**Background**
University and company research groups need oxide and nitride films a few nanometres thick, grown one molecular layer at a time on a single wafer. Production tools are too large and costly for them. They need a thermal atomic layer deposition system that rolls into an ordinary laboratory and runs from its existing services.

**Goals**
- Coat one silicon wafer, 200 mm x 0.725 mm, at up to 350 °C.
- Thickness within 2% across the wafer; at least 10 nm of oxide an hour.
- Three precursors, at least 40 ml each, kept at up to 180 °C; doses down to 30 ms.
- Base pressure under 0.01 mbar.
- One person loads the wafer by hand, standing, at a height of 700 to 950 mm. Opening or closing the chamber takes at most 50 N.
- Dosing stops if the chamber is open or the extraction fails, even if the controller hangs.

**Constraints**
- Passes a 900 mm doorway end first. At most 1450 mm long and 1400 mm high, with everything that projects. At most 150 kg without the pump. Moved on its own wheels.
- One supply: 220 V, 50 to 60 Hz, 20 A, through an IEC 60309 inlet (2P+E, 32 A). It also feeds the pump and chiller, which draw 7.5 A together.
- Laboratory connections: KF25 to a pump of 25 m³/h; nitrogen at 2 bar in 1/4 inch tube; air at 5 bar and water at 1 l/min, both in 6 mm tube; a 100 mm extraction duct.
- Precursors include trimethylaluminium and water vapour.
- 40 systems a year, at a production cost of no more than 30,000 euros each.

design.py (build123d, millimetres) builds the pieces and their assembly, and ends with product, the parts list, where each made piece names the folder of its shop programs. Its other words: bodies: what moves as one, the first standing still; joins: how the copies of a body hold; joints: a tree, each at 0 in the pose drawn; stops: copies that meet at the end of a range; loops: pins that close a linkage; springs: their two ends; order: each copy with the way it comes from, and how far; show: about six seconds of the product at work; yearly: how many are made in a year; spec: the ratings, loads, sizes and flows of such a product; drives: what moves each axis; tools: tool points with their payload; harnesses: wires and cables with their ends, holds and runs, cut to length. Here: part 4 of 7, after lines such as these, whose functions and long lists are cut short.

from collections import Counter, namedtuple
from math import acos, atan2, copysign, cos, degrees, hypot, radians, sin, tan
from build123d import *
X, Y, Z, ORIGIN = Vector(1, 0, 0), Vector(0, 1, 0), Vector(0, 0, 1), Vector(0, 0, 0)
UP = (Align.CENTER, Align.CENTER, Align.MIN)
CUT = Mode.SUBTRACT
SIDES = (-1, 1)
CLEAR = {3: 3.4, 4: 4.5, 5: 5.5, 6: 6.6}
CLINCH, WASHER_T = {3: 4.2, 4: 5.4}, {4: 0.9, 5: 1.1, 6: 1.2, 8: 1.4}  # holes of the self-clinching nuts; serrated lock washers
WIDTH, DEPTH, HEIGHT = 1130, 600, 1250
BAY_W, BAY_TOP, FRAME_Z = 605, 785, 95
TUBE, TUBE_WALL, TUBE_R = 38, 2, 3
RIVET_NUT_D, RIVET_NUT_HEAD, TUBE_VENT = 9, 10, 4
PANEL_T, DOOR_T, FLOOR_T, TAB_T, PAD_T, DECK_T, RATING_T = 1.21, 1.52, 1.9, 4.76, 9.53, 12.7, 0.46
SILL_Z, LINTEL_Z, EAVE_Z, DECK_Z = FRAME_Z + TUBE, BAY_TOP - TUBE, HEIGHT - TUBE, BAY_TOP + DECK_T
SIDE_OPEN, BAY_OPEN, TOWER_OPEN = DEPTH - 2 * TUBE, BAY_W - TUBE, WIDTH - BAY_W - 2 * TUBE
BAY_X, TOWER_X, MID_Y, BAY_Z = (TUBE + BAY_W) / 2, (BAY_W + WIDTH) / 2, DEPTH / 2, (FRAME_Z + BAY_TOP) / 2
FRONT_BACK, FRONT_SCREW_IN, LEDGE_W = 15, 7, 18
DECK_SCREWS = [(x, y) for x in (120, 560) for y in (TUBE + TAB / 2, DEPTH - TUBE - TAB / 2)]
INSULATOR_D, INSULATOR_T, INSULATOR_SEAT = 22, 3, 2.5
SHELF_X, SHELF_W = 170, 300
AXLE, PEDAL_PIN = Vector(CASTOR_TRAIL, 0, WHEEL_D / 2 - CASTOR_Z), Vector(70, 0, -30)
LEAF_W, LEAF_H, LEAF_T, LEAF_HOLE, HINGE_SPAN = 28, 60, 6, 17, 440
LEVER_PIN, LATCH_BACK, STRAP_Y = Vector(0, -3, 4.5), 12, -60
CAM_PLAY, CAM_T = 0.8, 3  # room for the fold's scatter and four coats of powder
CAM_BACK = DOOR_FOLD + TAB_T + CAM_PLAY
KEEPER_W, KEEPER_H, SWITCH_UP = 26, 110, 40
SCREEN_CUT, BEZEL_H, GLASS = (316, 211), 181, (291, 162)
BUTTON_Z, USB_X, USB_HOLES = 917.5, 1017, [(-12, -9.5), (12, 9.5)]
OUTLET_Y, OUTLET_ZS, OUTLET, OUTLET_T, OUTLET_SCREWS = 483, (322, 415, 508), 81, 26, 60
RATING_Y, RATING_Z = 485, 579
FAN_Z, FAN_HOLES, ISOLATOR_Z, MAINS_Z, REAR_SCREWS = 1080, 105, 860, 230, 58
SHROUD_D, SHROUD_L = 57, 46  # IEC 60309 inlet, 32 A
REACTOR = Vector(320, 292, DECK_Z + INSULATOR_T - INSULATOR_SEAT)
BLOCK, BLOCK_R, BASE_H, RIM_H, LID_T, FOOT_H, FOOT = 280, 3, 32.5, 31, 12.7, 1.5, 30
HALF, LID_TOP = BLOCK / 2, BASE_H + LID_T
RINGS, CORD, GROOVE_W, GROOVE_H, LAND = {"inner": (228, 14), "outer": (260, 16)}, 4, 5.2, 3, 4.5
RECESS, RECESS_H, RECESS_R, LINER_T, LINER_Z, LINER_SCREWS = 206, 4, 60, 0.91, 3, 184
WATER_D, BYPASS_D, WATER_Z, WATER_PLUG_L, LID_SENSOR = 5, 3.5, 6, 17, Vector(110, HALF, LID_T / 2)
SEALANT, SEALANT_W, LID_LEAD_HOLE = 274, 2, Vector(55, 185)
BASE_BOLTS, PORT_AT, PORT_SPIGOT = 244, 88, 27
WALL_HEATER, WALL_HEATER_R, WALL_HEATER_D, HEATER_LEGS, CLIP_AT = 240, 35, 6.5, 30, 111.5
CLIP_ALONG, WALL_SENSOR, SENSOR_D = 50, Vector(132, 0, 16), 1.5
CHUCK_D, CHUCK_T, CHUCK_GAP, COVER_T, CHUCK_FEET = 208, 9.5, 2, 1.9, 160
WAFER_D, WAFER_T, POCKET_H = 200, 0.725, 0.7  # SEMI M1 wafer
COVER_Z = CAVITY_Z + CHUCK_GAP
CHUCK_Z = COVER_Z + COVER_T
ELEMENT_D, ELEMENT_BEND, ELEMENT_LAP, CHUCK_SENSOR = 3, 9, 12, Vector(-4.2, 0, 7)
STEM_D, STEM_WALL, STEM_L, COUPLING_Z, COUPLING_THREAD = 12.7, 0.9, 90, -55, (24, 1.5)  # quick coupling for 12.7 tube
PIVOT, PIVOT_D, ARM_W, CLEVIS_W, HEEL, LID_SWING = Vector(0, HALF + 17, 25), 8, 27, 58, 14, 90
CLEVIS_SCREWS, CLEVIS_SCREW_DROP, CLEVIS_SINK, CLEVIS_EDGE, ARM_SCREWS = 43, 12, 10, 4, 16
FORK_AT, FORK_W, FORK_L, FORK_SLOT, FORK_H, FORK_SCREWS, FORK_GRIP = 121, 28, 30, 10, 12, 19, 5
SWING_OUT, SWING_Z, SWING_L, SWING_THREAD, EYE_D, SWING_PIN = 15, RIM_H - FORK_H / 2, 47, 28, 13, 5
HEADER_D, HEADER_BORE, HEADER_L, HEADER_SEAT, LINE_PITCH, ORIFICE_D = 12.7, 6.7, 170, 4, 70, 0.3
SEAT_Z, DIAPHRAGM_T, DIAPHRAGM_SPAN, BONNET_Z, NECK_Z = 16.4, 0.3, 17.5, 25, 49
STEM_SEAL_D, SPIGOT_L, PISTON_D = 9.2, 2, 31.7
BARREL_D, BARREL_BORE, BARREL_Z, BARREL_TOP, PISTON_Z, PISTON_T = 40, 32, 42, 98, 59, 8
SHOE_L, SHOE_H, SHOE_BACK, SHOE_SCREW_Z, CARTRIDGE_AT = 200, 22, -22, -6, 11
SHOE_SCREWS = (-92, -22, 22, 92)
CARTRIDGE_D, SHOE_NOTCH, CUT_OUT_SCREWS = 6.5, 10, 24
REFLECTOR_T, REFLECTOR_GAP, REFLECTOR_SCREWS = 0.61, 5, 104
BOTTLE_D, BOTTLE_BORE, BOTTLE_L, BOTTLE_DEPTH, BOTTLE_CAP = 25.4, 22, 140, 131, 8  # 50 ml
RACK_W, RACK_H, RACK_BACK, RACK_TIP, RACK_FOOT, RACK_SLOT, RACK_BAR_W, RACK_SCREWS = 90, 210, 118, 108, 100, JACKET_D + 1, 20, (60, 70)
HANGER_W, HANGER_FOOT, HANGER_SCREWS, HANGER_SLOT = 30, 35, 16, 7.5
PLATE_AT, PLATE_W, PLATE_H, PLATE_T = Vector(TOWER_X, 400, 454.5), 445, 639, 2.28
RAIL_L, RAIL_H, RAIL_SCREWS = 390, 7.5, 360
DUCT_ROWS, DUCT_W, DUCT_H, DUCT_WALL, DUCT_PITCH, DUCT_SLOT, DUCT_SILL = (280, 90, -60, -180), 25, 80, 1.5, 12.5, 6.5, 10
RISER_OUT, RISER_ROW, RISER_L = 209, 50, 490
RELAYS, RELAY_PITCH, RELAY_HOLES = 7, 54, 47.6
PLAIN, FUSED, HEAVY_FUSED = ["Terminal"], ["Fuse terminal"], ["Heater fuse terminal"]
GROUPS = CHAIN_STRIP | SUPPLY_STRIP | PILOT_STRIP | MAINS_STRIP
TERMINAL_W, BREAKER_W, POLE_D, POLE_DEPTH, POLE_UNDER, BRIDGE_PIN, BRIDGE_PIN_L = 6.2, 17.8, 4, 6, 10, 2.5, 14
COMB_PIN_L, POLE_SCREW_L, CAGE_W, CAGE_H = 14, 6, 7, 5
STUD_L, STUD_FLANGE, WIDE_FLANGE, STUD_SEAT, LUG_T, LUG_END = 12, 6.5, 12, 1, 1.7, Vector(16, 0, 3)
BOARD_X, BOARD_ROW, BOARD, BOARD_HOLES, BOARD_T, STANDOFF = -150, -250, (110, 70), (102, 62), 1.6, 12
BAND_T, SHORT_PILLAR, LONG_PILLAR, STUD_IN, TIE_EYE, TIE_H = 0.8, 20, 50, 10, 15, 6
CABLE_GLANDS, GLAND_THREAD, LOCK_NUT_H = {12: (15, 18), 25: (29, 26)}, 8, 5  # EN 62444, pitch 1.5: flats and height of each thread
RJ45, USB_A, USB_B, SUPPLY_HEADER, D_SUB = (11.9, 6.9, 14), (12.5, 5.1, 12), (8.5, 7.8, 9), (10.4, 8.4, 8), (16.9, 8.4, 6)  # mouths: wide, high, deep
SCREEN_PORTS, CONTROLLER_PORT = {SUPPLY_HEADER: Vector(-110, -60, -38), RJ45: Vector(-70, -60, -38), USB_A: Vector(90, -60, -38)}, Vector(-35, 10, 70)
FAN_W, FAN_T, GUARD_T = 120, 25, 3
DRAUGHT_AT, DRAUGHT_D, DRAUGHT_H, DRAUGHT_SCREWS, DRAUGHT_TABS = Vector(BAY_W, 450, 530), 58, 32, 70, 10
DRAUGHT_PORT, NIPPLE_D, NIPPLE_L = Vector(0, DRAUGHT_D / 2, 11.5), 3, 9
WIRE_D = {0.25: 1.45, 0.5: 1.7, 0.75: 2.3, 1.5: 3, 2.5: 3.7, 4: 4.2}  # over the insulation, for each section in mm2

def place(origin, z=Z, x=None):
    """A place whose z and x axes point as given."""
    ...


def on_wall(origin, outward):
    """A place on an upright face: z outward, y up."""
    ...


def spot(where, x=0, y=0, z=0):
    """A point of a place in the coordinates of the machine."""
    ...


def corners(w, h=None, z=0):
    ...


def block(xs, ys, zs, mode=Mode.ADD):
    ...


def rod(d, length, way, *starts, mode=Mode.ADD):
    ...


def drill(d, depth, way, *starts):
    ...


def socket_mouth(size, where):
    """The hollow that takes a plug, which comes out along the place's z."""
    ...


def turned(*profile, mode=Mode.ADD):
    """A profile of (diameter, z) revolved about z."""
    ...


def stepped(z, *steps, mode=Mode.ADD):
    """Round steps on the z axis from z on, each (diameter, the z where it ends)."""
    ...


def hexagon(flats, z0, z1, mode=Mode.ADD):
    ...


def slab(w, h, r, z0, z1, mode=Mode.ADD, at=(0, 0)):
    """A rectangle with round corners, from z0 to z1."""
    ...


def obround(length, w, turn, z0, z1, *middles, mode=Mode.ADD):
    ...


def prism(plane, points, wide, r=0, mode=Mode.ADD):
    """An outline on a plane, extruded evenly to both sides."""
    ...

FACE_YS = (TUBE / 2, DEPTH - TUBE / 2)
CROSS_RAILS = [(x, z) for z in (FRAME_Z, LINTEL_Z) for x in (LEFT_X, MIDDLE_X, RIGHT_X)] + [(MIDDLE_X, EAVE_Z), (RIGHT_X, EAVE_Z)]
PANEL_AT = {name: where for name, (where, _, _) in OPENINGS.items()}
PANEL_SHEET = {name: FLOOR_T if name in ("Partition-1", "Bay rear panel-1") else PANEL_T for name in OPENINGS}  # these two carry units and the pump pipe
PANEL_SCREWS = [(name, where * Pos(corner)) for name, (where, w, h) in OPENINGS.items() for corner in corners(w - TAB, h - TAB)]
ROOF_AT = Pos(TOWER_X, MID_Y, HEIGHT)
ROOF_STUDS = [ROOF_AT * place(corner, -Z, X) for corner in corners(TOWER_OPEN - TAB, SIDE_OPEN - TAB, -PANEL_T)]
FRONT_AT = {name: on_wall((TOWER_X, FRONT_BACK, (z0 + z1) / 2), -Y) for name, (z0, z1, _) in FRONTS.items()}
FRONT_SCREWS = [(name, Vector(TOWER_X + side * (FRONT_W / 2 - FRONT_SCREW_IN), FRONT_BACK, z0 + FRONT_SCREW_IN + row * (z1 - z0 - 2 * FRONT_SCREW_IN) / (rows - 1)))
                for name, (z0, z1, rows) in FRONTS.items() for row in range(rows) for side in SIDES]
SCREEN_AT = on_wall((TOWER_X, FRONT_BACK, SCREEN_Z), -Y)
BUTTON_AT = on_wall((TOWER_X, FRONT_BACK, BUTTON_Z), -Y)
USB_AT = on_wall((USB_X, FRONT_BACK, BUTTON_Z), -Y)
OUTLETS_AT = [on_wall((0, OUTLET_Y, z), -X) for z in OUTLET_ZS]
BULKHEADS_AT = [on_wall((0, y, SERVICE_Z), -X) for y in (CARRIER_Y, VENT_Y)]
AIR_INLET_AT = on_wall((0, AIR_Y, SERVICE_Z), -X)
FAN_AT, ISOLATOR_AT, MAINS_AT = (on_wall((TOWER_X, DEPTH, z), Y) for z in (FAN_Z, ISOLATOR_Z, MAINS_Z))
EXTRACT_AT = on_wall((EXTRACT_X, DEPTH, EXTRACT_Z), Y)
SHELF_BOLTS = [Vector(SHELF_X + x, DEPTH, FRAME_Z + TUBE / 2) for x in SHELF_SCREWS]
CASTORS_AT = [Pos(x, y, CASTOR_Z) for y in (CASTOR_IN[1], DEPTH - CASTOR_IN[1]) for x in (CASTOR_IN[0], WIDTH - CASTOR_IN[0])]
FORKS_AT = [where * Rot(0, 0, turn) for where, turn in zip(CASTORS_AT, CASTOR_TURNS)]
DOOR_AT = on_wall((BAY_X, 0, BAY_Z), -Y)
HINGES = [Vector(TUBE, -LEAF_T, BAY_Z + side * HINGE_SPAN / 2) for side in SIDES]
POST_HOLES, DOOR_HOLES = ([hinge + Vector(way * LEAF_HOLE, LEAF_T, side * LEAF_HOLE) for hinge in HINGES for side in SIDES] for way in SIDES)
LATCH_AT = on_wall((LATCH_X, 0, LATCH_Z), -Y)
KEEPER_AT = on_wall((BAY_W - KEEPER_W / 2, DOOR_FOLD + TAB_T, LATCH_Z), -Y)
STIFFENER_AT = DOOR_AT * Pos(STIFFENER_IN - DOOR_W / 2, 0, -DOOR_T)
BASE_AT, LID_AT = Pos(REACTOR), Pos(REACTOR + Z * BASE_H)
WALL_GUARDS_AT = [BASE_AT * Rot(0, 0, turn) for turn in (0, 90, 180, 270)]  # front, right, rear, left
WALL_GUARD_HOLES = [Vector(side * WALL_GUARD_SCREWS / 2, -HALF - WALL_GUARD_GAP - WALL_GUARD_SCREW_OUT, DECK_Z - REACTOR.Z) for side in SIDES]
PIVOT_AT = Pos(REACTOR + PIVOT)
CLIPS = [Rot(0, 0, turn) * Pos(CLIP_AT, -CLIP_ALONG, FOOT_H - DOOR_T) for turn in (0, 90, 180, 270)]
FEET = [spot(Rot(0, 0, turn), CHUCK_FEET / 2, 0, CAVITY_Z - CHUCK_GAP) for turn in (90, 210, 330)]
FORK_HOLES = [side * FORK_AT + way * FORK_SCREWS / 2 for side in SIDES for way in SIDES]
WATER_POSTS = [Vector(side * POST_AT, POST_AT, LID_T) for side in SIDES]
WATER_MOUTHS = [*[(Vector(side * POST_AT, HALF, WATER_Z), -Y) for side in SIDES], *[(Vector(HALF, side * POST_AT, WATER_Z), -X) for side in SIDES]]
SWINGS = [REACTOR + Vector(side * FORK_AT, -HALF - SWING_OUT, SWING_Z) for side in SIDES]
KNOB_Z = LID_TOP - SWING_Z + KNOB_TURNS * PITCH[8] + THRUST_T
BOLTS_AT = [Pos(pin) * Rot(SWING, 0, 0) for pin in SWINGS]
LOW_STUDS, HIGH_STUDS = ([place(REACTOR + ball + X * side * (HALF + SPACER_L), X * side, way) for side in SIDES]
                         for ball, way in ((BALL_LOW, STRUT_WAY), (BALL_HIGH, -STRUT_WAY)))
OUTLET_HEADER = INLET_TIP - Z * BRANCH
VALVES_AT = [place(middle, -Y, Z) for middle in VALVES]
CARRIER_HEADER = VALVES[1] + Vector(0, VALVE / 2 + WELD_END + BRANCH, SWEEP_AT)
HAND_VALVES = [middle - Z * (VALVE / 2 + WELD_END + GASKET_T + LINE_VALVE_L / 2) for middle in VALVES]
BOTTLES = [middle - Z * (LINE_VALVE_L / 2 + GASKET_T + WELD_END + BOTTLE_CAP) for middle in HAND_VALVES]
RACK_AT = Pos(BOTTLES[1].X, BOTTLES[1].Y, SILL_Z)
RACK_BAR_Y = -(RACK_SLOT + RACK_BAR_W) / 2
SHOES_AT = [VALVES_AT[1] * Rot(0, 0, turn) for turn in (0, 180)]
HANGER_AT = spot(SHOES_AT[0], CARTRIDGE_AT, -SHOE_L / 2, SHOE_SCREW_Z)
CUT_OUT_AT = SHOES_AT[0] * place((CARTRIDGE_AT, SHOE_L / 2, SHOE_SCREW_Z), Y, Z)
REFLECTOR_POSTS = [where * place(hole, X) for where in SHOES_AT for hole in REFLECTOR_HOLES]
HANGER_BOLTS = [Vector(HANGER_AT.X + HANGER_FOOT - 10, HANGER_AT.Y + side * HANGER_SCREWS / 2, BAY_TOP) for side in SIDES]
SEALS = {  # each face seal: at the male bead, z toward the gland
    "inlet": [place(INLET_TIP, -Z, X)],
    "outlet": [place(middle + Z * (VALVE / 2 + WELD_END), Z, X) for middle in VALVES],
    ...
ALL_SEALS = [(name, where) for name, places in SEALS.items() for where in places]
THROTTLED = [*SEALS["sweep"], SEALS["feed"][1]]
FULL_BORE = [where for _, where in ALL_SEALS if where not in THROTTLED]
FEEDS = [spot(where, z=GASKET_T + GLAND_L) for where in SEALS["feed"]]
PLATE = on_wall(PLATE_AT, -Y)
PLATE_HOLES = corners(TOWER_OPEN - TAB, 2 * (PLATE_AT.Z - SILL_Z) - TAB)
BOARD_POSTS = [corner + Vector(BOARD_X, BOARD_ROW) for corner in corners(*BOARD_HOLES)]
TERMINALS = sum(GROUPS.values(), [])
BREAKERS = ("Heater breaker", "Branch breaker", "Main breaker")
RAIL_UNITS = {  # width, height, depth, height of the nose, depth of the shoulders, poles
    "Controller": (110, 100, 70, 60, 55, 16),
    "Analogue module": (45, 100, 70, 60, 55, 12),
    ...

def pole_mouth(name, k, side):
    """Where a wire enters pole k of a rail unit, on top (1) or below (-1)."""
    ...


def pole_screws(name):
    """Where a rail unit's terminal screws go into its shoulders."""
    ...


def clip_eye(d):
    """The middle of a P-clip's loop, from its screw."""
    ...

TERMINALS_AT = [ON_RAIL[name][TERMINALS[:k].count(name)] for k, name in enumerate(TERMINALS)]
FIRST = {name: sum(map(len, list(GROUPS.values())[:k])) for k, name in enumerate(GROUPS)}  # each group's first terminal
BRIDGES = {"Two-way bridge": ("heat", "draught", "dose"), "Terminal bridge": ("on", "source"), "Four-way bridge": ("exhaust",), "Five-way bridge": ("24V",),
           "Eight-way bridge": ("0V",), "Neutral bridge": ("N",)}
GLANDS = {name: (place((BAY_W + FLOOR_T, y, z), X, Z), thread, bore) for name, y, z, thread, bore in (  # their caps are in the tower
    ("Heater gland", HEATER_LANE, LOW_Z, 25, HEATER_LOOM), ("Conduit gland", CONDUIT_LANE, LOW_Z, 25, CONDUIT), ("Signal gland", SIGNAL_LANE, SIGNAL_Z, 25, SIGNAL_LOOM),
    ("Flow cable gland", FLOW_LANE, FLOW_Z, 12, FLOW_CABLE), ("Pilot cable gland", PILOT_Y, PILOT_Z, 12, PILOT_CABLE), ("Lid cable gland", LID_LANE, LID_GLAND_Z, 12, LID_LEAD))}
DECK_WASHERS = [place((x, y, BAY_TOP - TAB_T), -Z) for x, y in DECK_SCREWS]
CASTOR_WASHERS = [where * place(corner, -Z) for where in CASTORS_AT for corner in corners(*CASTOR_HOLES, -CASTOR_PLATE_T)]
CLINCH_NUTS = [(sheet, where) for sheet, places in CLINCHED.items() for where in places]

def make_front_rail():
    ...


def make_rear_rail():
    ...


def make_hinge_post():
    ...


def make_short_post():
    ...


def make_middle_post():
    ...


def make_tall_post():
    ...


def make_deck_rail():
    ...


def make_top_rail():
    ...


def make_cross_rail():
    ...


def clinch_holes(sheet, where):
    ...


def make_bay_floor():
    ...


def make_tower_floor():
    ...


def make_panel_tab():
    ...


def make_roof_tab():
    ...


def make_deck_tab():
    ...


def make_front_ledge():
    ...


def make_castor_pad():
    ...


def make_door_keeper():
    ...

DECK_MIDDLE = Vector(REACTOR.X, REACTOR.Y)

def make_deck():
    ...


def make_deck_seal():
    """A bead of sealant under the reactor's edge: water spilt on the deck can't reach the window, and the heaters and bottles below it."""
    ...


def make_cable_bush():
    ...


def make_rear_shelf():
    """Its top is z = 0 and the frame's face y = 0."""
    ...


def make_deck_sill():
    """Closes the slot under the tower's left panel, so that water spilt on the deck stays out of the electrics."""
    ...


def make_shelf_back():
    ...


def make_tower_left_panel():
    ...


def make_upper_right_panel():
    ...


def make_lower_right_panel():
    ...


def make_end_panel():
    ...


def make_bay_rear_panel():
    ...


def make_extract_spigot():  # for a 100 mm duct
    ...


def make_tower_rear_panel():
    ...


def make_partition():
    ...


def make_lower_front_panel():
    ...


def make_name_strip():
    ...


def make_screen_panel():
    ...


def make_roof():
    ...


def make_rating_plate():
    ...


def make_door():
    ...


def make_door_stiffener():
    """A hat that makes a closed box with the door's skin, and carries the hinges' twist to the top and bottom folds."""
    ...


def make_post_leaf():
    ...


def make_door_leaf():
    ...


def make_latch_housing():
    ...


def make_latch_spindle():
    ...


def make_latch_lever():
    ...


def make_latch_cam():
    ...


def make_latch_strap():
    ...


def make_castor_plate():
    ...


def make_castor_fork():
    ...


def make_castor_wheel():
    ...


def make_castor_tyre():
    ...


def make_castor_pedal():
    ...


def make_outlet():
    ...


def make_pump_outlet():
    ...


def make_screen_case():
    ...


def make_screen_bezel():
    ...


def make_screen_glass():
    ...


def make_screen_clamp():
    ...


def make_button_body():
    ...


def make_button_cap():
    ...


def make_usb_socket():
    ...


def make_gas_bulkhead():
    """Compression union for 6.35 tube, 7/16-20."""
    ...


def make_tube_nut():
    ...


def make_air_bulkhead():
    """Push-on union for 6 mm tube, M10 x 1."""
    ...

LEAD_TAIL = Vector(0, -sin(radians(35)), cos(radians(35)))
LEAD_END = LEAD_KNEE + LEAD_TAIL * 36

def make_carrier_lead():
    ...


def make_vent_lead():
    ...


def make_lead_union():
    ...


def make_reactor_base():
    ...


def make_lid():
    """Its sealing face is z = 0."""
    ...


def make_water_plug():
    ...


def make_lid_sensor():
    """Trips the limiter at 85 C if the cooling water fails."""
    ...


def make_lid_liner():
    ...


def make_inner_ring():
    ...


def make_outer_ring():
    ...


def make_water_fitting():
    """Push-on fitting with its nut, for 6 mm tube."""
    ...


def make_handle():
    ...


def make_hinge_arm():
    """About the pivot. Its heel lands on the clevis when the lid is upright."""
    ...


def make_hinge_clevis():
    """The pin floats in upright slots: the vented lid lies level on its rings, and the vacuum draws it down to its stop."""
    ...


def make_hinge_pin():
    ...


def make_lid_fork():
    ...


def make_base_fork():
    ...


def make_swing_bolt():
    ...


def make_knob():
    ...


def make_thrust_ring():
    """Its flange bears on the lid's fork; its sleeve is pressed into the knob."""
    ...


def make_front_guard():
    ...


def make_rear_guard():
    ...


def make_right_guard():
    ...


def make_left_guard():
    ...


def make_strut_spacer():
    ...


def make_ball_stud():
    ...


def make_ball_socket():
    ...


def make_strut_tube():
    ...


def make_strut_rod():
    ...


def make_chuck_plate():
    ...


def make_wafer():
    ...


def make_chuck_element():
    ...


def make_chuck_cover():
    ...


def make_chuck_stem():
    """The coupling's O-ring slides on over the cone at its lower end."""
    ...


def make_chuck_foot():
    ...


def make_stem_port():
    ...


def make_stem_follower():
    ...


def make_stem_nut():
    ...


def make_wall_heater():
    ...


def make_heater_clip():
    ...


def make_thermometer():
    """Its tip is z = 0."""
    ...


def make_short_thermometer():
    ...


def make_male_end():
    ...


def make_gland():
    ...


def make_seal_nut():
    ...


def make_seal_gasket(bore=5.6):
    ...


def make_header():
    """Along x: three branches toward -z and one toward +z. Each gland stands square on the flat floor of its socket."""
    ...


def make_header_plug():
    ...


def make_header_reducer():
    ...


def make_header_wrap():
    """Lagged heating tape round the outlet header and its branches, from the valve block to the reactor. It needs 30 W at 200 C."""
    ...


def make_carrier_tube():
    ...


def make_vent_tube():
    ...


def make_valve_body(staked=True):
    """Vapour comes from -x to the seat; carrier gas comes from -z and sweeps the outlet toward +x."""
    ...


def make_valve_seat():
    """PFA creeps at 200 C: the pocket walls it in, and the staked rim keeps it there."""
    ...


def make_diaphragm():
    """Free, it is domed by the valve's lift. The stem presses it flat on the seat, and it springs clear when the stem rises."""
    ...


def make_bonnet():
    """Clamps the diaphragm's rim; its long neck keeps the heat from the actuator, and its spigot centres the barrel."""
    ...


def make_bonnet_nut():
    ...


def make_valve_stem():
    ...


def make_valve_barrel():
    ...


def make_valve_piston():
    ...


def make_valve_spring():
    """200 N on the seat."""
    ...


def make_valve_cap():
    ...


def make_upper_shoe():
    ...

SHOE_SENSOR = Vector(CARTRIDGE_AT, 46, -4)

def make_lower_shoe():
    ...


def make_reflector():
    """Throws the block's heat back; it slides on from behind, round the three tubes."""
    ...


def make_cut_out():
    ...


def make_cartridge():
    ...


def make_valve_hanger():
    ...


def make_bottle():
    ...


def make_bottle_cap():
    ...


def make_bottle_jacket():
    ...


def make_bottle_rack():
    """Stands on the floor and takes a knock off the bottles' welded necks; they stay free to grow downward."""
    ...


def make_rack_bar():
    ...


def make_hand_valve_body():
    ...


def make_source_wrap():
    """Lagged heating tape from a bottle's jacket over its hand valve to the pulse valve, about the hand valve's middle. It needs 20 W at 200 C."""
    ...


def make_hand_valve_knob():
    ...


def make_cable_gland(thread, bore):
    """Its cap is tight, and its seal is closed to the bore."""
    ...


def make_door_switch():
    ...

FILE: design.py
def make_extract_switch():
    """Closes while the duct behind the grille is 100 Pa under the bay, at about 100 m3/h."""
    with BuildPart() as switch:
        stepped(0, (DRAUGHT_D - 4, 9), (DRAUGHT_D, 14), (DRAUGHT_D - 16, DRAUGHT_H - 7))
        chamfer(switch.edges().group_by(Axis.Z)[-1], 2)
        rod(NIPPLE_D, NIPPLE_L + 1, Y, DRAUGHT_PORT - Y)
        obround(DRAUGHT_SCREWS + 12, 12, 0, 0, 3, ORIGIN)
        with Locations(Z * DRAUGHT_H), GridLocations(0, DRAUGHT_TABS, 1, 2):
            Box(6.3, 0.8, 7, align=(Align.CENTER, Align.CENTER, Align.MAX))
        rod(6, DRAUGHT_D / 2 + 4, -Y, Z * 19)
        drill(3, 10, Y, (0, -DRAUGHT_D / 2 - 4, 19))
        drill(3, 10, -Z)
        with GridLocations(DRAUGHT_SCREWS, 0, 2, 1):
            Hole(CLEAR[4] / 2)
    return switch.part


def make_mounting_plate():
    with BuildPart() as plate:
        slab(PLATE_W, PLATE_H, 3, -PLATE_T, 0)
        drill(CLEAR[4], PLATE_T, -Z, *PLATE_HOLES)
        clinch_holes("Mounting plate-1", PLATE)
        drill(CLINCH[3], PLATE_T, -Z, *BOARD_POSTS)
    return plate.part


def make_din_rail(length):
    """EN 60715 top hat, 35 x 7.5."""
    half = [(13.5, 0), (13.5, RAIL_H - 1), (17.5, RAIL_H - 1), (17.5, RAIL_H), (12.5, RAIL_H), (12.5, 1)]
    with BuildPart() as rail:
        prism(Plane.YZ, half + [(-y, z) for y, z in reversed(half)], length)
        with GridLocations(length - 30, 0, 2, 1):
            Hole(CLEAR[4] / 2)
    return rail.part

def make_rail_unit(name):
    """A unit that clips on the rail, whose face is z = 0, with a row of terminals on each shoulder."""
    w, h, deep, nose, shoulder, poles = RAIL_UNITS[name]
    with BuildPart() as unit:
        block((-w / 2, w / 2), (-h / 2, h / 2), (-5, shoulder))
        block((-w / 2, w / 2), (-nose / 2, nose / 2), (shoulder, deep))
        block((-w, w), (-17.5, 17.5), (-1, 0), CUT)
        block((-w, w), (-16.8, 16.8), (-5, -1), CUT)
        mouths = {side: [pole_mouth(name, k, side) for k in range(poles)] for side in SIDES}
        if name in BREAKERS:
            block((2 - w / 2, w / 2 - 2), (2, 8), (deep, deep + 9))  # toggle
            with Locations(*mouths[-1], *mouths[1]), Locations(-Z * POLE_D / 2):
                Box(CAGE_W, 2 * (COMB_PIN_L + 1), CAGE_H, align=UP, mode=CUT)  # cage clamps
            drill(POLE_D, POLE_UNDER, -Z, *pole_screws(name))
        elif poles:
            d = min(POLE_D, 0.75 * w / poles)
            for side in SIDES:
                drill(d, POLE_DEPTH, Y * -side, *mouths[side])
            drill(d, 4, -Z, *pole_screws(name))
        if name in TERMINALS:
            drill(BRIDGE_PIN, BRIDGE_PIN_L + 1, -Z, Z * deep)  # bridge shaft
        if name in FUSED + HEAVY_FUSED:
            block((0.2 - w / 2, w / 2 - 0.2), (-nose / 2, -5), (deep, deep + 24))  # fuse carrier
        if name == "Controller":
            socket_mouth(RJ45, Pos(CONTROLLER_PORT))
    return unit.part


def make_bridge(ways):
    """Plugs into neighbouring terminals; its first pin is its origin."""
    with BuildPart() as bridge:
        block((-2.5, (ways - 1) * TERMINAL_W + 2.5), (-2, 2), (0, 4))
        rod(BRIDGE_PIN + 0.04, BRIDGE_PIN_L, -Z, *[X * k * TERMINAL_W for k in range(ways)])
    return bridge.part


def make_comb_busbar():
    """Feeds the three branch breakers from the main breaker; its first pin is its origin."""
    with BuildPart() as comb:
        block((-6, 3 * BREAKER_W + 6), (-12, 0), (-3, 3))
        rod(POLE_D, COMB_PIN_L, Y, *[X * k * BREAKER_W for k in range(4)])
    return comb.part


def make_relay():
    with BuildPart() as relay:
        slab(45, 60, 2, 0, 23)
        for side in SIDES:
            block((-6, 6), (side * 18, side * 31), (3, 23), CUT)
        rod(8, 3, Z, *corners(28, 44, 23))
        with GridLocations(0, RELAY_HOLES, 1, 2):
            Hole(CLEAR[4] / 2)
    return relay.part


def duct_catches(length, mode=Mode.ADD):
    """The lid's two beads, and the grooves that they snap into."""
    rod(1.2, length, X, *[(-length / 2, side * DUCT_W / 2, DUCT_H - 3) for side in SIDES], mode=mode)


def make_wire_duct(length, junctions=(), gap=DUCT_W):
    """Its fingers are broken out where another duct or a cable meets it."""
    with BuildPart() as duct:
        Box(length, DUCT_W, DUCT_H, align=UP)
        with Locations(Z * DUCT_WALL):
            Box(length, DUCT_W - 2 * DUCT_WALL, DUCT_H, align=UP, mode=CUT)
        with Locations(Z * DUCT_SILL), GridLocations(DUCT_PITCH, 0, 2 * round(length / DUCT_PITCH / 2) - 1, 1):
            Box(DUCT_SLOT, DUCT_W, DUCT_H, align=UP, mode=CUT)
        for x, side in junctions:
            block((x - gap / 2, x + gap / 2), (0, side * DUCT_W), (DUCT_SILL, DUCT_H), CUT)
        duct_catches(length, CUT)
        with GridLocations(length - 30, 0, 2, 1):
            Hole(CLEAR[4] / 2)
    return duct.part


def make_cable_duct(gaps):
    return make_wire_duct(RAIL_L, [((k + 0.5) * DUCT_PITCH, side) for side, fingers in gaps.items() for k in fingers], DUCT_PITCH)


def make_riser(side, *entries):
    """Open toward the ducts on one side, and on the other at the heights where cables come in."""
    return make_wire_duct(RISER_L, [*[(row - RISER_ROW, side) for row in DUCT_ROWS], *[(z - PLATE_AT.Z - RISER_ROW, -side) for z in entries]])


def make_duct_lid(length):
    with BuildPart() as lid:
        with Locations(Z * (DUCT_H - 4)):
            Box(length, DUCT_W + 2, 5, align=UP)
            Box(length, DUCT_W, 4, align=UP, mode=CUT)
        duct_catches(length)
    return lid.part


def make_valve_board():
    """Six 24 V drivers for the pilot valves."""
    with BuildPart() as board:
        slab(*BOARD, 2, 0, BOARD_T)
        with GridLocations(*BOARD_HOLES, 2, 2):
            Hole(3.2 / 2)
    return board.part


def make_standoff(d, length):
    with BuildPart() as post:
        hexagon({3: 5.5, 4: 7}[d], 0, length)
        rod(d, 6, -Z)
        drill(d, 2 * d + 1, -Z, Z * length)
    return post.part


def make_extract_nipple():
    with BuildPart() as nipple:
        stepped(-5, (4, 0), (NIPPLE_D, 3 + NIPPLE_L))
        hexagon(7, 0, 3)
        Hole(1.8 / 2)
    return nipple.part


def make_p_clip(d, screw=4):
    eye = clip_eye(d)
    with BuildPart() as clip:
        block((-6, eye.X), (-6, 6), (0, 2 * BAND_T))
        rod(d + 1.8 * BAND_T, 12, Y, eye - Y * 6)
        drill(d, 12, Y, eye - Y * 6)
        Hole(CLEAR[screw] / 2)
    return clip.part


def make_fan_frame():
    with BuildPart() as fan:
        slab(FAN_W, FAN_W, 6, -FAN_T, 0)
        Hole(115.6 / 2)
        with Locations(Z * -1.7), PolarLocations(0, 2, 45, 180):
            Box(118, 5, 3.4)
        stepped(-18, (8, -3.4), (42, 0))
        with GridLocations(FAN_HOLES, FAN_HOLES, 2, 2):
            Hole(4 / 2)
    return fan.part


def make_fan_rotor():
    with BuildPart() as rotor:
        stepped(-24, (42, -3.6))
        with PolarLocations(37, 7), Locations(Pos(0, 0, -14) * Rot(40, 0, 0)):
            Box(36, 22, 1.2)
        drill(8.1, 18.1, -Z)
    return rotor.part


def make_fan_guard():
    with BuildPart() as guard:
        with BuildSketch():
            RectangleRounded(FAN_W, FAN_W, 6)
            for r in range(57, 16, -8):
                Circle(r, mode=CUT)
                Circle(r - 6)
            with PolarLocations(0, 2, 45, 180):
                Rectangle(FAN_W, 3)
            with GridLocations(FAN_HOLES, FAN_HOLES, 2, 2):
                Circle(CLEAR[4] / 2, mode=CUT)
        extrude(amount=GUARD_T)
    return guard.part


def make_isolator_body():
    with BuildPart() as body:
        slab(REAR_SCREWS + 12, 52, 4, -PANEL_T - 8, -PANEL_T)
        slab(48, 48, 4, -60, -PANEL_T)
        stepped(-PANEL_T, (44, 3))
        drill(8.1, 23, -Z, Z * 3)
        drill(4, 10, -Z, *[X * side * REAR_SCREWS / 2 for side in SIDES])
    return body.part


def make_isolator_knob():
    with BuildPart() as knob:
        stepped(-19.9, (8, 3.1), (36, 9))
        slab(10, 38, 3, 9, 26)
    return knob.part


def make_mains_inlet():
    """IEC 60309, two poles and earth, 32 A."""
    with BuildPart() as inlet:
        slab(REAR_SCREWS + 16, REAR_SCREWS + 16, 6, -PANEL_T - 8, -PANEL_T)
        stepped(-30, (44, -PANEL_T), (SHROUD_D, SHROUD_L + 2))
        drill(SHROUD_D - 7, SHROUD_L, Z, Z * 2)
        rod(8, SHROUD_L - 1, Z, (0, -12.5, 2))
        rod(6, SHROUD_L - 1, Z, *[spot(Rot(0, 0, turn), 12.5, 0, 2) for turn in (30, 150)])
        drill(4, 10, -Z, *corners(REAR_SCREWS))
    return inlet.part


# ================================================================ Standard parts
def make_sleeve(d, bore, length):
    with BuildPart() as sleeve:
        Cylinder(d / 2, length, align=UP)
        Hole(bore / 2)
    return sleeve.part


def make_o_ring(bore, cord):
    with BuildPart() as ring:
        Torus((bore + cord) / 2, cord / 2)
    return ring.part


def make_pan_screw(d, length):
    head, high = {3: (5.6, 2.4), 4: (8, 3.1), 5: (9.5, 3.7)}[d]
    with BuildPart() as screw:
        stepped(-length, (d, 0), (head, high))
        fillet(screw.edges().group_by(Axis.Z)[-1], 0.6 * high)
        with Locations(Z * high), PolarLocations(0, 2, 0, 180):
            Box(d, d / 5, high, mode=CUT)
    return screw.part


def make_cap_screw(d, length):
    head, key = {3: (5.5, 2.5), 4: (7, 3), 5: (8.5, 4), 6: (10, 5)}[d]
    with BuildPart() as screw:
        stepped(-length, (d, 0), (head, d))
        hexagon(key, d / 2, d, CUT)
    return screw.part


def make_button_screw(d, length):
    with BuildPart() as screw:
        stepped(-length, (d, 0), (1.9 * d, 0.55 * d))
        fillet(screw.edges().group_by(Axis.Z)[-1], 0.45 * d)
        hexagon(2 * d / 3, 0.2 * d, d, CUT)
    return screw.part


def make_vented_screw(d, length):
    solid = make_button_screw(d, length)
    with BuildPart() as screw:
        add(solid)
        Hole(0.8 / 2)
    return screw.part


def make_countersunk_screw(d, length):
    with BuildPart() as screw:
        turned((0, -length), (d, -length), (d, -0.62 * d), (2.24 * d, 0), (0, 0))
        hexagon(2 * d / 3, -d / 2, 0, CUT)
    return screw.part


def make_set_screw(d, length):
    with BuildPart() as screw:
        rod(d, length, -Z)
        hexagon(d / 2, -d / 2, 0, CUT)
    return screw.part


def make_hex_bolt(d, length, flats, high):
    with BuildPart() as bolt:
        hexagon(flats, 0, high)
        rod(d, length, -Z)
    return bolt.part


def make_nut(d, flats, high):
    with BuildPart() as nut:
        hexagon(flats, 0, high)
        Hole(d / 2)
    return nut.part


def make_lock_nut():
    with BuildPart() as nut:
        hexagon(10, 0, 5.2)
        turned((0, 5.2), (9.4, 5.2), (8, 7), (0, 7))  # nylon insert
        Hole(6 / 2)
    return nut.part


def make_lock_washer(d):
    return make_sleeve(2 * d, d + 0.2, WASHER_T[d])


def make_clinch_nut(d):
    """Its shank goes into the sheet toward -z."""
    with BuildPart() as nut:
        stepped(-1.4, (CLINCH[d], 0), (CLINCH[d] + 2.4, d / 2))
        Hole(d / 2)
    return nut.part


def make_rivet_nut():
    with BuildPart() as nut:
        turned((0, -14), (RIVET_NUT_D, -14), (RIVET_NUT_D, (RIVET_NUT_D - RIVET_NUT_HEAD) / 2), (RIVET_NUT_HEAD, 0), (0, 0))
        Hole(6 / 2)
    return nut.part


def make_spring_pin(d, length):
    with BuildPart() as pin:
        rod(d, length, -Z)
        chamfer(pin.edges().filter_by(GeomType.CIRCLE), 0.5)
        Hole(0.3 * d)
        block((-0.3, 0.3), (-d, 0), (-length, 0), CUT)
    return pin.part


def make_weld_stud(flange):
    with BuildPart() as stud:
        stepped(0, (flange, STUD_SEAT), (4.5, 2), (5, STUD_L))
    return stud.part


def make_flange_nut():
    with BuildPart() as nut:
        hexagon(8, 0, 5)
        turned((0, 0), (11.8, 0), (11.8, 1), (7.8, 1.8), (0, 1.8))
        Hole(5 / 2)
    return nut.part


def make_earth_lug():
    with BuildPart() as lug:
        obround(14, 8.5, 0, 0, LUG_T, (2.75, 0))
        rod(2 * LUG_END.Z, 8, -X, LUG_END)
        drill(WIRE_D[4], 6, -X, LUG_END)
        Hole(5.3 / 2)
    return lug.part


def on_washers(d, places):
    return [where * Pos(0, 0, WASHER_T[d]) for where in places]


def at(piece, places):
    """Copies of a piece, one at each place."""
    return [where * piece for where in places]


def cable_gland(name):
    where, thread, bore = GLANDS[name]
    return where * make_cable_gland(thread, bore)


def gland_nuts(size):
    return at(make_nut(size, CABLE_GLANDS[size][0] + 2, LOCK_NUT_H), [where * BEHIND for where, thread, _ in GLANDS.values() if thread == size])


def bridges(name):
    return at(make_bridge(len(GROUPS[BRIDGES[name][0]])), [TERMINALS_AT[FIRST[each]] * Pos(0, 0, RAIL_UNITS["Terminal"][2]) for each in BRIDGES[name]])


FLIP = Rot(180, 0, 0)
BEHIND = Pos(0, 0, -FLOOR_T) * FLIP  # on the partition's other face
SCREEN_CLAMPS = [SCREEN_AT * Pos(corner) * Rot(0, 0, 0 if corner.Y > 0 else 180) for corner in corners(SCREEN_CUT[0] - 80, SCREEN_CUT[1] - 20)]
GUARD_AT = FAN_AT * Pos(0, 0, -PANEL_T - FAN_T) * FLIP

if __name__ == "__main__":
    panel_screw = make_pan_screw(4, 8)
    assembly = Compound(children=[
        place((0, FACE_YS[0], FRAME_Z), Z, X) * make_front_rail(),  # Front rail-1
        place((0, FACE_YS[1], FRAME_Z), Z, X) * make_rear_rail(),  # Rear rail-1
        place((0, FACE_YS[0], FRAME_Z), X, Z) * make_hinge_post(),  # Hinge post-1
        place((0, FACE_YS[1], FRAME_Z), X, Z) * make_short_post(),  # Short post-1
        *at(make_middle_post(), [place((BAY_W, y, HEIGHT), X, -Z) for y in FACE_YS]),  # Middle post
        *at(make_tall_post(), [place((WIDTH, y, FRAME_Z), -X, Z) for y in FACE_YS]),  # Tall post
        *at(make_deck_rail(), [place((0, y, BAY_TOP), -Z, X) for y in FACE_YS]),  # Deck rail
        *at(make_top_rail(), [place((BAY_W, y, HEIGHT), -Z, X) for y in FACE_YS]),  # Top rail
        *at(make_cross_rail(), [place((x, TUBE, z), Z, Y) for x, z in CROSS_RAILS]),  # Cross rail
        Pos(BAY_X, MID_Y, SILL_Z) * make_bay_floor(),  # Bay floor-1
        Pos(TOWER_X, MID_Y, SILL_Z) * make_tower_floor(),  # Tower floor-1
        *at(make_roof_tab(), ROOF_STUDS),  # Roof tab
        *at(make_panel_tab(), [where * Pos(0, 0, -PANEL_SHEET[name] - TAB_T) for name, where in PANEL_SCREWS] + [PLATE * Pos(hole) for hole in PLATE_HOLES]),  # Panel tab
        *at(make_deck_tab(), [Pos(x, y, BAY_TOP - TAB_T) for x, y in DECK_SCREWS]),  # Deck tab
        *at(make_front_ledge(), [on_wall((TOWER_X + side * TOWER_OPEN / 2, FRONT_BACK + PANEL_T + TAB_T / 2, SILL_Z), Y * side) for side in SIDES]),  # Front ledge
        on_wall((BAY_W + TUBE_R, MID_Y, BAY_TOP), -X) * make_deck_sill(),  # Deck sill-1
        *at(make_castor_pad(), CASTORS_AT),  # Castor pad
        KEEPER_AT * make_door_keeper(),  # Door keeper-1
        *at(make_rivet_nut(), [place(hole, -Y) for hole in POST_HOLES] + [place(bolt, Y) for bolt in SHELF_BOLTS]),  # Rivet nut
        *at(make_clinch_nut(4), [where for _, where in CLINCH_NUTS]),  # Clinch nut
        *at(make_clinch_nut(3), [PLATE * place(post - Z * PLATE_T, -Z) for post in BOARD_POSTS]),  # Small clinch nut
        Pos(0, 0, BAY_TOP) * make_deck(),  # Deck-1
        *at(make_lock_washer(6), DECK_WASHERS),  # Deck washer
        *at(make_cap_screw(6, 12), on_washers(6, DECK_WASHERS)),  # Deck screw
        Pos(SHELF_X, DEPTH, SILL_Z) * make_rear_shelf(),  # Rear shelf-1
        on_wall(SHELF_BOLTS[1], Y) * make_shelf_back(),  # Shelf back-1
        *at(make_button_screw(6, 16), [place(bolt + Y * TAB_T, Y) for bolt in SHELF_BOLTS]),  # Shelf screw
        *at(make_castor_plate(), CASTORS_AT),  # Castor plate
        *at(make_castor_fork(), FORKS_AT),  # Castor fork
        *at(make_castor_wheel(), [where * place(AXLE, Y) for where in FORKS_AT]),  # Castor wheel
        *at(make_castor_tyre(), [where * place(AXLE, Y) for where in FORKS_AT]),  # Castor tyre
        *at(make_castor_pedal(), FORKS_AT),  # Castor pedal
        *at(make_lock_washer(8), CASTOR_WASHERS),  # Castor washer
        *at(make_hex_bolt(8, 12, 13, 5.3), on_washers(8, CASTOR_WASHERS)),  # Castor bolt

        ROOF_AT * make_roof(),  # Roof-1
        *at(make_weld_stud(STUD_FLANGE), ROOF_STUDS),  # Roof stud
        *at(make_flange_nut(), [where * Pos(0, 0, TAB_T) for where in ROOF_STUDS]),  # Roof nut
        PANEL_AT["End panel-1"] * make_end_panel(),  # End panel-1
        PANEL_AT["Tower left panel-1"] * make_tower_left_panel(),  # Tower left panel-1
        PANEL_AT["Upper right panel-1"] * make_upper_right_panel(),  # Upper right panel-1
        PANEL_AT["Lower right panel-1"] * make_lower_right_panel(),  # Lower right panel-1
        PANEL_AT["Bay rear panel-1"] * make_bay_rear_panel(),  # Bay rear panel-1
        PANEL_AT["Tower rear panel-1"] * make_tower_rear_panel(),  # Tower rear panel-1
        PANEL_AT["Partition-1"] * make_partition(),  # Partition-1
        *at(panel_screw, [where for _, where in PANEL_SCREWS]),  # Panel screw
        FRONT_AT["Lower front panel-1"] * make_lower_front_panel(),  # Lower front panel-1
        FRONT_AT["Name strip-1"] * make_name_strip(),  # Name strip-1
        FRONT_AT["Screen panel-1"] * make_screen_panel(),  # Screen panel-1
        *at(panel_screw, [place(screw, -Y) for _, screw in FRONT_SCREWS]),  # Front screw
        EXTRACT_AT * make_extract_spigot(),  # Extract spigot-1
        on_wall((0, RATING_Y, RATING_Z), -X) * make_rating_plate(),  # Rating plate-1
        *at(make_outlet(), OUTLETS_AT[::2]),  # Outlet
        OUTLETS_AT[1] * make_pump_outlet(),  # Pump outlet-1
        *at(make_pan_screw(4, 10), [where * place((side * OUTLET_SCREWS / 2, 0, -PANEL_T), -Z) for where in OUTLETS_AT for side in SIDES]),  # Outlet screw
        *at(make_gas_bulkhead(), BULKHEADS_AT),  # Gas bulkhead
        *at(make_nut(11.11, 15.9, 5), [where * place(-Z * PANEL_T, -Z) for where in BULKHEADS_AT]),  # Bulkhead nut
        *at(make_tube_nut(), [where * end for end in (Pos(0, 0, 15), place(Z * -22, -Z)) for where in BULKHEADS_AT]),  # Tube nut
        AIR_INLET_AT * make_air_bulkhead(),  # Air bulkhead-1
        AIR_INLET_AT * place(-Z * PANEL_T, -Z) * make_nut(10, 16, 5),  # Air bulkhead nut-1
        BULKHEADS_AT[0] * make_carrier_lead(),  # Carrier lead-1
        BULKHEADS_AT[0] * place(LEAD_END, LEAD_TAIL) * make_lead_union(),  # Lead union-1
        BULKHEADS_AT[1] * make_vent_lead(),  # Vent lead-1
        SCREEN_AT * make_screen_case(),  # Screen case-1
        SCREEN_AT * make_screen_bezel(),  # Screen bezel-1
        SCREEN_AT * make_screen_glass(),  # Screen face-1
        *at(make_screen_clamp(), SCREEN_CLAMPS),  # Screen clamp
        *at(panel_screw, [where * place(Z * -40, -Z) for where in SCREEN_CLAMPS]),  # Screen screw
        BUTTON_AT * make_button_body(),  # Button body-1
        BUTTON_AT * make_button_cap(),  # Button cap-1
        BUTTON_AT * place(-Z * PANEL_T, -Z) * make_nut(19, 22, 3),  # Button nut-1
        USB_AT * make_usb_socket(),  # USB socket-1
        *at(make_button_screw(3, 8), [USB_AT * Pos(*hole) for hole in USB_HOLES]),  # USB screw

        DOOR_AT * make_door(),  # Door-1
        STIFFENER_AT * make_door_stiffener(),  # Door stiffener-1
        *at(make_post_leaf(), map(Pos, HINGES)),  # Post leaf
        *at(make_door_leaf(), map(Pos, HINGES)),  # Door leaf
        *at(make_countersunk_screw(6, 20), [place(hole - Y * LEAF_T, -Y) for hole in POST_HOLES + DOOR_HOLES]),  # Leaf screw
        *at(make_lock_nut(), [place(hole + Y * (DOOR_T + FLOOR_T), Y) for hole in DOOR_HOLES]),  # Leaf nut
        LATCH_AT * make_latch_housing(),  # Latch housing-1
        LATCH_AT * make_latch_spindle(),  # Latch spindle-1
        LATCH_AT * make_latch_lever(),  # Latch lever-1
        LATCH_AT * Pos(0, 0, -CAM_BACK - CAM_T) * make_latch_cam(),  # Latch cam-1
        LATCH_AT * Pos(0, STRAP_Y) * make_latch_strap(),  # Latch strap-1
        LATCH_AT * place((0, STRAP_Y, -LATCH_BACK - 2), -Z) * panel_screw,  # Latch screw-1
        LATCH_AT * place((0, 0, -CAM_BACK - CAM_T), -Z) * make_lock_washer(4),  # Latch washer-1
        LATCH_AT * place((0, 0, -CAM_BACK - CAM_T - WASHER_T[4]), -Z) * panel_screw,  # Latch screw-2
        KEEPER_AT * Pos(0, SWITCH_UP) * make_door_switch(),  # Door switch-1

        BASE_AT * make_reactor_base(),  # Reactor base-1
        BASE_AT * make_deck_seal(),  # Deck seal-1
        Pos(DECK_MIDDLE + LID_LEAD_HOLE + Z * DECK_Z) * make_cable_bush(),  # Cable bush-1
        WALL_GUARDS_AT[0] * make_front_guard(),  # Front guard-1
        WALL_GUARDS_AT[1] * make_right_guard(),  # Right guard-1
        WALL_GUARDS_AT[2] * make_rear_guard(),  # Rear guard-1
        WALL_GUARDS_AT[3] * make_left_guard(),  # Left guard-1
        *at(panel_screw, [where * Pos(hole + Z * PANEL_T) for where in WALL_GUARDS_AT for hole in WALL_GUARD_HOLES]),  # Wall guard screw
        *at(make_sleeve(INSULATOR_D, CLEAR[6], INSULATOR_T), [BASE_AT * Pos(corner) for corner in corners(BASE_BOLTS, z=-INSULATOR_T)]),  # Foot insulator

        *at(make_cap_screw(6, 20), [BASE_AT * place(corner, -Z) for corner in corners(BASE_BOLTS, z=BAY_TOP - REACTOR.Z)]),  # Base screw
        LID_AT * Pos(0, 0, CORD / 2 - GROOVE_H) * make_inner_ring(),  # Inner O-ring-1
        LID_AT * Pos(0, 0, CORD / 2 - GROOVE_H) * make_outer_ring(),  # Outer O-ring-1
        LID_AT * make_lid(),  # Lid-1
        *at(make_water_plug(), [LID_AT * place(*mouth) for mouth in WATER_MOUTHS]),  # Water plug
        LID_AT * place(LID_SENSOR, Y) * make_lid_sensor(),  # Lid sensor-1
        LID_AT * Pos(0, 0, LINER_Z - LINER_T) * make_lid_liner(),  # Lid liner-1
        *at(make_vented_screw(3, 6), [LID_AT * place(corner, -Z) for corner in corners(LINER_SCREWS, z=LINER_Z - LINER_T)]),  # Liner screw
        *at(make_water_fitting(), [LID_AT * Pos(post) for post in WATER_POSTS]),  # Water fitting
        LID_AT * Pos(0, -HALF, LID_T / 2) * make_handle(),  # Handle-1
        PIVOT_AT * make_hinge_arm(),  # Hinge arm-1
        PIVOT_AT * make_hinge_clevis(),  # Hinge clevis-1
        PIVOT_AT * Rot(0, 90, 0) * make_hinge_pin(),  # Hinge pin-1
        *at(make_set_screw(4, 10), [PIVOT_AT * Pos(side * ARM_SCREWS / 2, 0, PIVOT_D / 2 + 10 - 0.02) for side in SIDES]),  # Hinge set screw
        *at(make_cap_screw(6, 30), [PIVOT_AT * place((side * CLEVIS_SCREWS / 2, HEEL - CLEVIS_SINK, -CLEVIS_SCREW_DROP), Y) for side in SIDES]),  # Clevis screw
        *at(make_lid_fork(), [LID_AT * Pos(side * FORK_AT, -HALF, LID_T / 2) for side in SIDES]),  # Lid fork
        *at(make_base_fork(), [BASE_AT * Pos(side * FORK_AT, -HALF, SWING_Z) for side in SIDES]),  # Base fork
        *at(make_cap_screw(4, 12), [BASE_AT * place((x, -HALF - FORK_GRIP, z), -Y) for z in (SWING_Z, BASE_H + LID_T / 2) for x in FORK_HOLES]),  # Fork screw
        *at(make_spring_pin(SWING_PIN, FORK_W), [place(pin + X * FORK_W / 2, X, Y) for pin in SWINGS]),  # Swing pin
        *at(make_swing_bolt(), BOLTS_AT),  # Swing bolt
        *at(make_knob(), [where * Pos(0, 0, KNOB_Z) for where in BOLTS_AT]),  # Knob
        *at(make_thrust_ring(), [where * Pos(0, 0, KNOB_Z) for where in BOLTS_AT]),  # Thrust ring
        *at(make_strut_spacer(), LOW_STUDS + HIGH_STUDS),  # Strut spacer
        *at(make_ball_stud(), LOW_STUDS + HIGH_STUDS),  # Ball stud
        *at(make_strut_tube(), LOW_STUDS),  # Gas spring tube
        *at(make_strut_rod(), HIGH_STUDS),  # Gas spring rod
        *at(make_ball_socket(), LOW_STUDS + HIGH_STUDS),  # Ball socket

        BASE_AT * Pos(0, 0, CHUCK_Z) * make_chuck_plate(),  # Chuck plate-1
        BASE_AT * Pos(0, 0, CHUCK_Z + ELEMENT_D / 2) * make_chuck_element(),  # Chuck element-1
        BASE_AT * Pos(0, 0, COVER_Z) * make_chuck_cover(),  # Chuck cover-1
        BASE_AT * Pos(0, 0, CHUCK_Z - STEM_L) * make_chuck_stem(),  # Chuck stem-1
        BASE_AT * Pos(CHUCK_SENSOR + Z * CHUCK_Z) * make_thermometer(),  # Chuck thermometer-1
        *at(make_chuck_foot(), [BASE_AT * Pos(foot) for foot in FEET]),  # Chuck foot
        BASE_AT * make_stem_port(),  # Stem port-1
        BASE_AT * Pos(0, 0, COUPLING_Z + 5.35) * make_o_ring(12.5, 2.5),  # Stem O-ring-1
        BASE_AT * Pos(0, 0, COUPLING_Z) * make_stem_follower(),  # Stem follower-1
        BASE_AT * Pos(0, 0, COUPLING_Z) * make_stem_nut(),  # Stem nut-1
        BASE_AT * Pos(0, 0, FOOT_H + WALL_HEATER_D / 2) * make_wall_heater(),  # Wall heater-1
        *at(make_heater_clip(), [BASE_AT * clip for clip in CLIPS]),  # Heater clip
        *at(make_cap_screw(4, 6), [BASE_AT * clip * FLIP for clip in CLIPS]),  # Clip screw
        *at(make_short_thermometer(), [BASE_AT * Pos(WALL_SENSOR), SHOES_AT[1] * Pos(SHOE_SENSOR) * FLIP]),  # Thermometer
        BASE_AT * Pos(0, 0, CHUCK_Z + CHUCK_T - POCKET_H) * make_wafer(),  # Wafer-1

        *at(make_male_end(), SEALS["inlet"] + SEALS["outlet"] + SEALS["sweep"]),  # Male end
        *at(make_gland(), [where for _, where in ALL_SEALS]),  # Gland
        *at(make_seal_nut(), [where for _, where in ALL_SEALS]),  # Seal nut
        *at(make_seal_gasket(), FULL_BORE),  # Seal gasket
        *at(make_seal_gasket(ORIFICE_D), THROTTLED),  # Orifice gasket
        *at(make_header(), [Pos(OUTLET_HEADER), place(CARRIER_HEADER, Y, X)]),  # Header
        *at(make_header_plug(), [place(middle + way * HEADER_L / 2, way) for middle, way in ((OUTLET_HEADER, -X), (OUTLET_HEADER, X), (CARRIER_HEADER, X))]),  # Header plug
        place(CARRIER_HEADER - X * HEADER_L / 2, -X) * make_header_reducer(),  # Header reducer-1
        Pos(OUTLET_HEADER) * make_header_wrap(),  # Header wrap-1
        Pos(FEEDS[0]) * make_carrier_tube(),  # Carrier tube-1
        Pos(FEEDS[1]) * make_vent_tube(),  # Vent tube-1
        *at(make_valve_body(), VALVES_AT),  # Valve body
        *at(make_valve_seat(), VALVES_AT),  # Valve seat
        *at(make_diaphragm(), VALVES_AT),  # Diaphragm
        *at(make_bonnet(), VALVES_AT),  # Bonnet
        *at(make_bonnet_nut(), VALVES_AT),  # Bonnet nut
        *at(make_valve_stem(), VALVES_AT),  # Valve stem
        *at(make_o_ring(6, 2), [where * Pos(0, 0, NECK_Z + SPIGOT_L + 1.35) for where in VALVES_AT]),  # Valve stem O-ring
        *at(make_valve_barrel(), VALVES_AT),  # Valve barrel
        *at(make_valve_piston(), [where * Pos(0, 0, PISTON_Z) for where in VALVES_AT]),  # Valve piston
        *at(make_o_ring(28.5, 2), [where * Pos(0, 0, PISTON_Z + PISTON_T / 2) for where in VALVES_AT]),  # Piston O-ring
        *at(make_valve_spring(), [where * Pos(0, 0, PISTON_Z + PISTON_T) for where in VALVES_AT]),  # Valve spring
        *at(make_valve_cap(), VALVES_AT),  # Valve cap
        SHOES_AT[0] * make_upper_shoe(),  # Upper shoe-1
        SHOES_AT[1] * make_lower_shoe(),  # Lower shoe-1
        *at(make_cap_screw(4, 30), [SHOES_AT[0] * place((SHOE_H, y, SHOE_SCREW_Z), X) for y in SHOE_SCREWS]),  # Shoe screw
        *at(make_cartridge(), [where * Pos(CARTRIDGE_AT, side * LINE_PITCH / 2) for where in SHOES_AT for side in SIDES]),  # Cartridge heater
        CUT_OUT_AT * make_cut_out(),  # Thermal cut-out-1
        *at(make_cap_screw(3, 6), [CUT_OUT_AT * Pos(side * CUT_OUT_SCREWS / 2, 0, 0.5) for side in SIDES]),  # Cut-out screw
        *at(make_reflector(), SHOES_AT),  # Reflector
        *at(make_sleeve(6, 3.2, REFLECTOR_GAP), REFLECTOR_POSTS),  # Reflector spacer
        *at(make_cap_screw(3, 10), [where * Pos(0, 0, REFLECTOR_GAP + REFLECTOR_T) for where in REFLECTOR_POSTS]),  # Reflector screw
        Pos(HANGER_AT) * make_valve_hanger(),  # Valve hanger-1
        *at(make_cap_screw(4, 8), [place(HANGER_AT + Vector(FLOOR_T, side * HANGER_SCREWS / 2), X) for side in SIDES] + [place(bolt - Z * FLOOR_T, -Z) for bolt in HANGER_BOLTS]),  # Hanger screw
        *at(make_hand_valve_body(), [place(middle, -Y, Z) for middle in HAND_VALVES]),  # Hand valve body
        *at(make_hand_valve_knob(), [place(middle, -Y, Z) for middle in HAND_VALVES]),  # Hand valve knob
        *at(make_source_wrap(), map(Pos, HAND_VALVES)),  # Source wrap
        *at(make_bottle(), map(Pos, BOTTLES)),  # Bottle
        *at(make_bottle_cap(), map(Pos, BOTTLES)),  # Bottle cap
        *at(make_bottle_jacket(), [Pos(top - Z * BOTTLE_L) for top in BOTTLES]),  # Bottle jacket
        RACK_AT * make_bottle_rack(),  # Bottle rack-1
        RACK_AT * Pos(0, RACK_BAR_Y, RACK_H) * make_rack_bar(),  # Rack bar-1
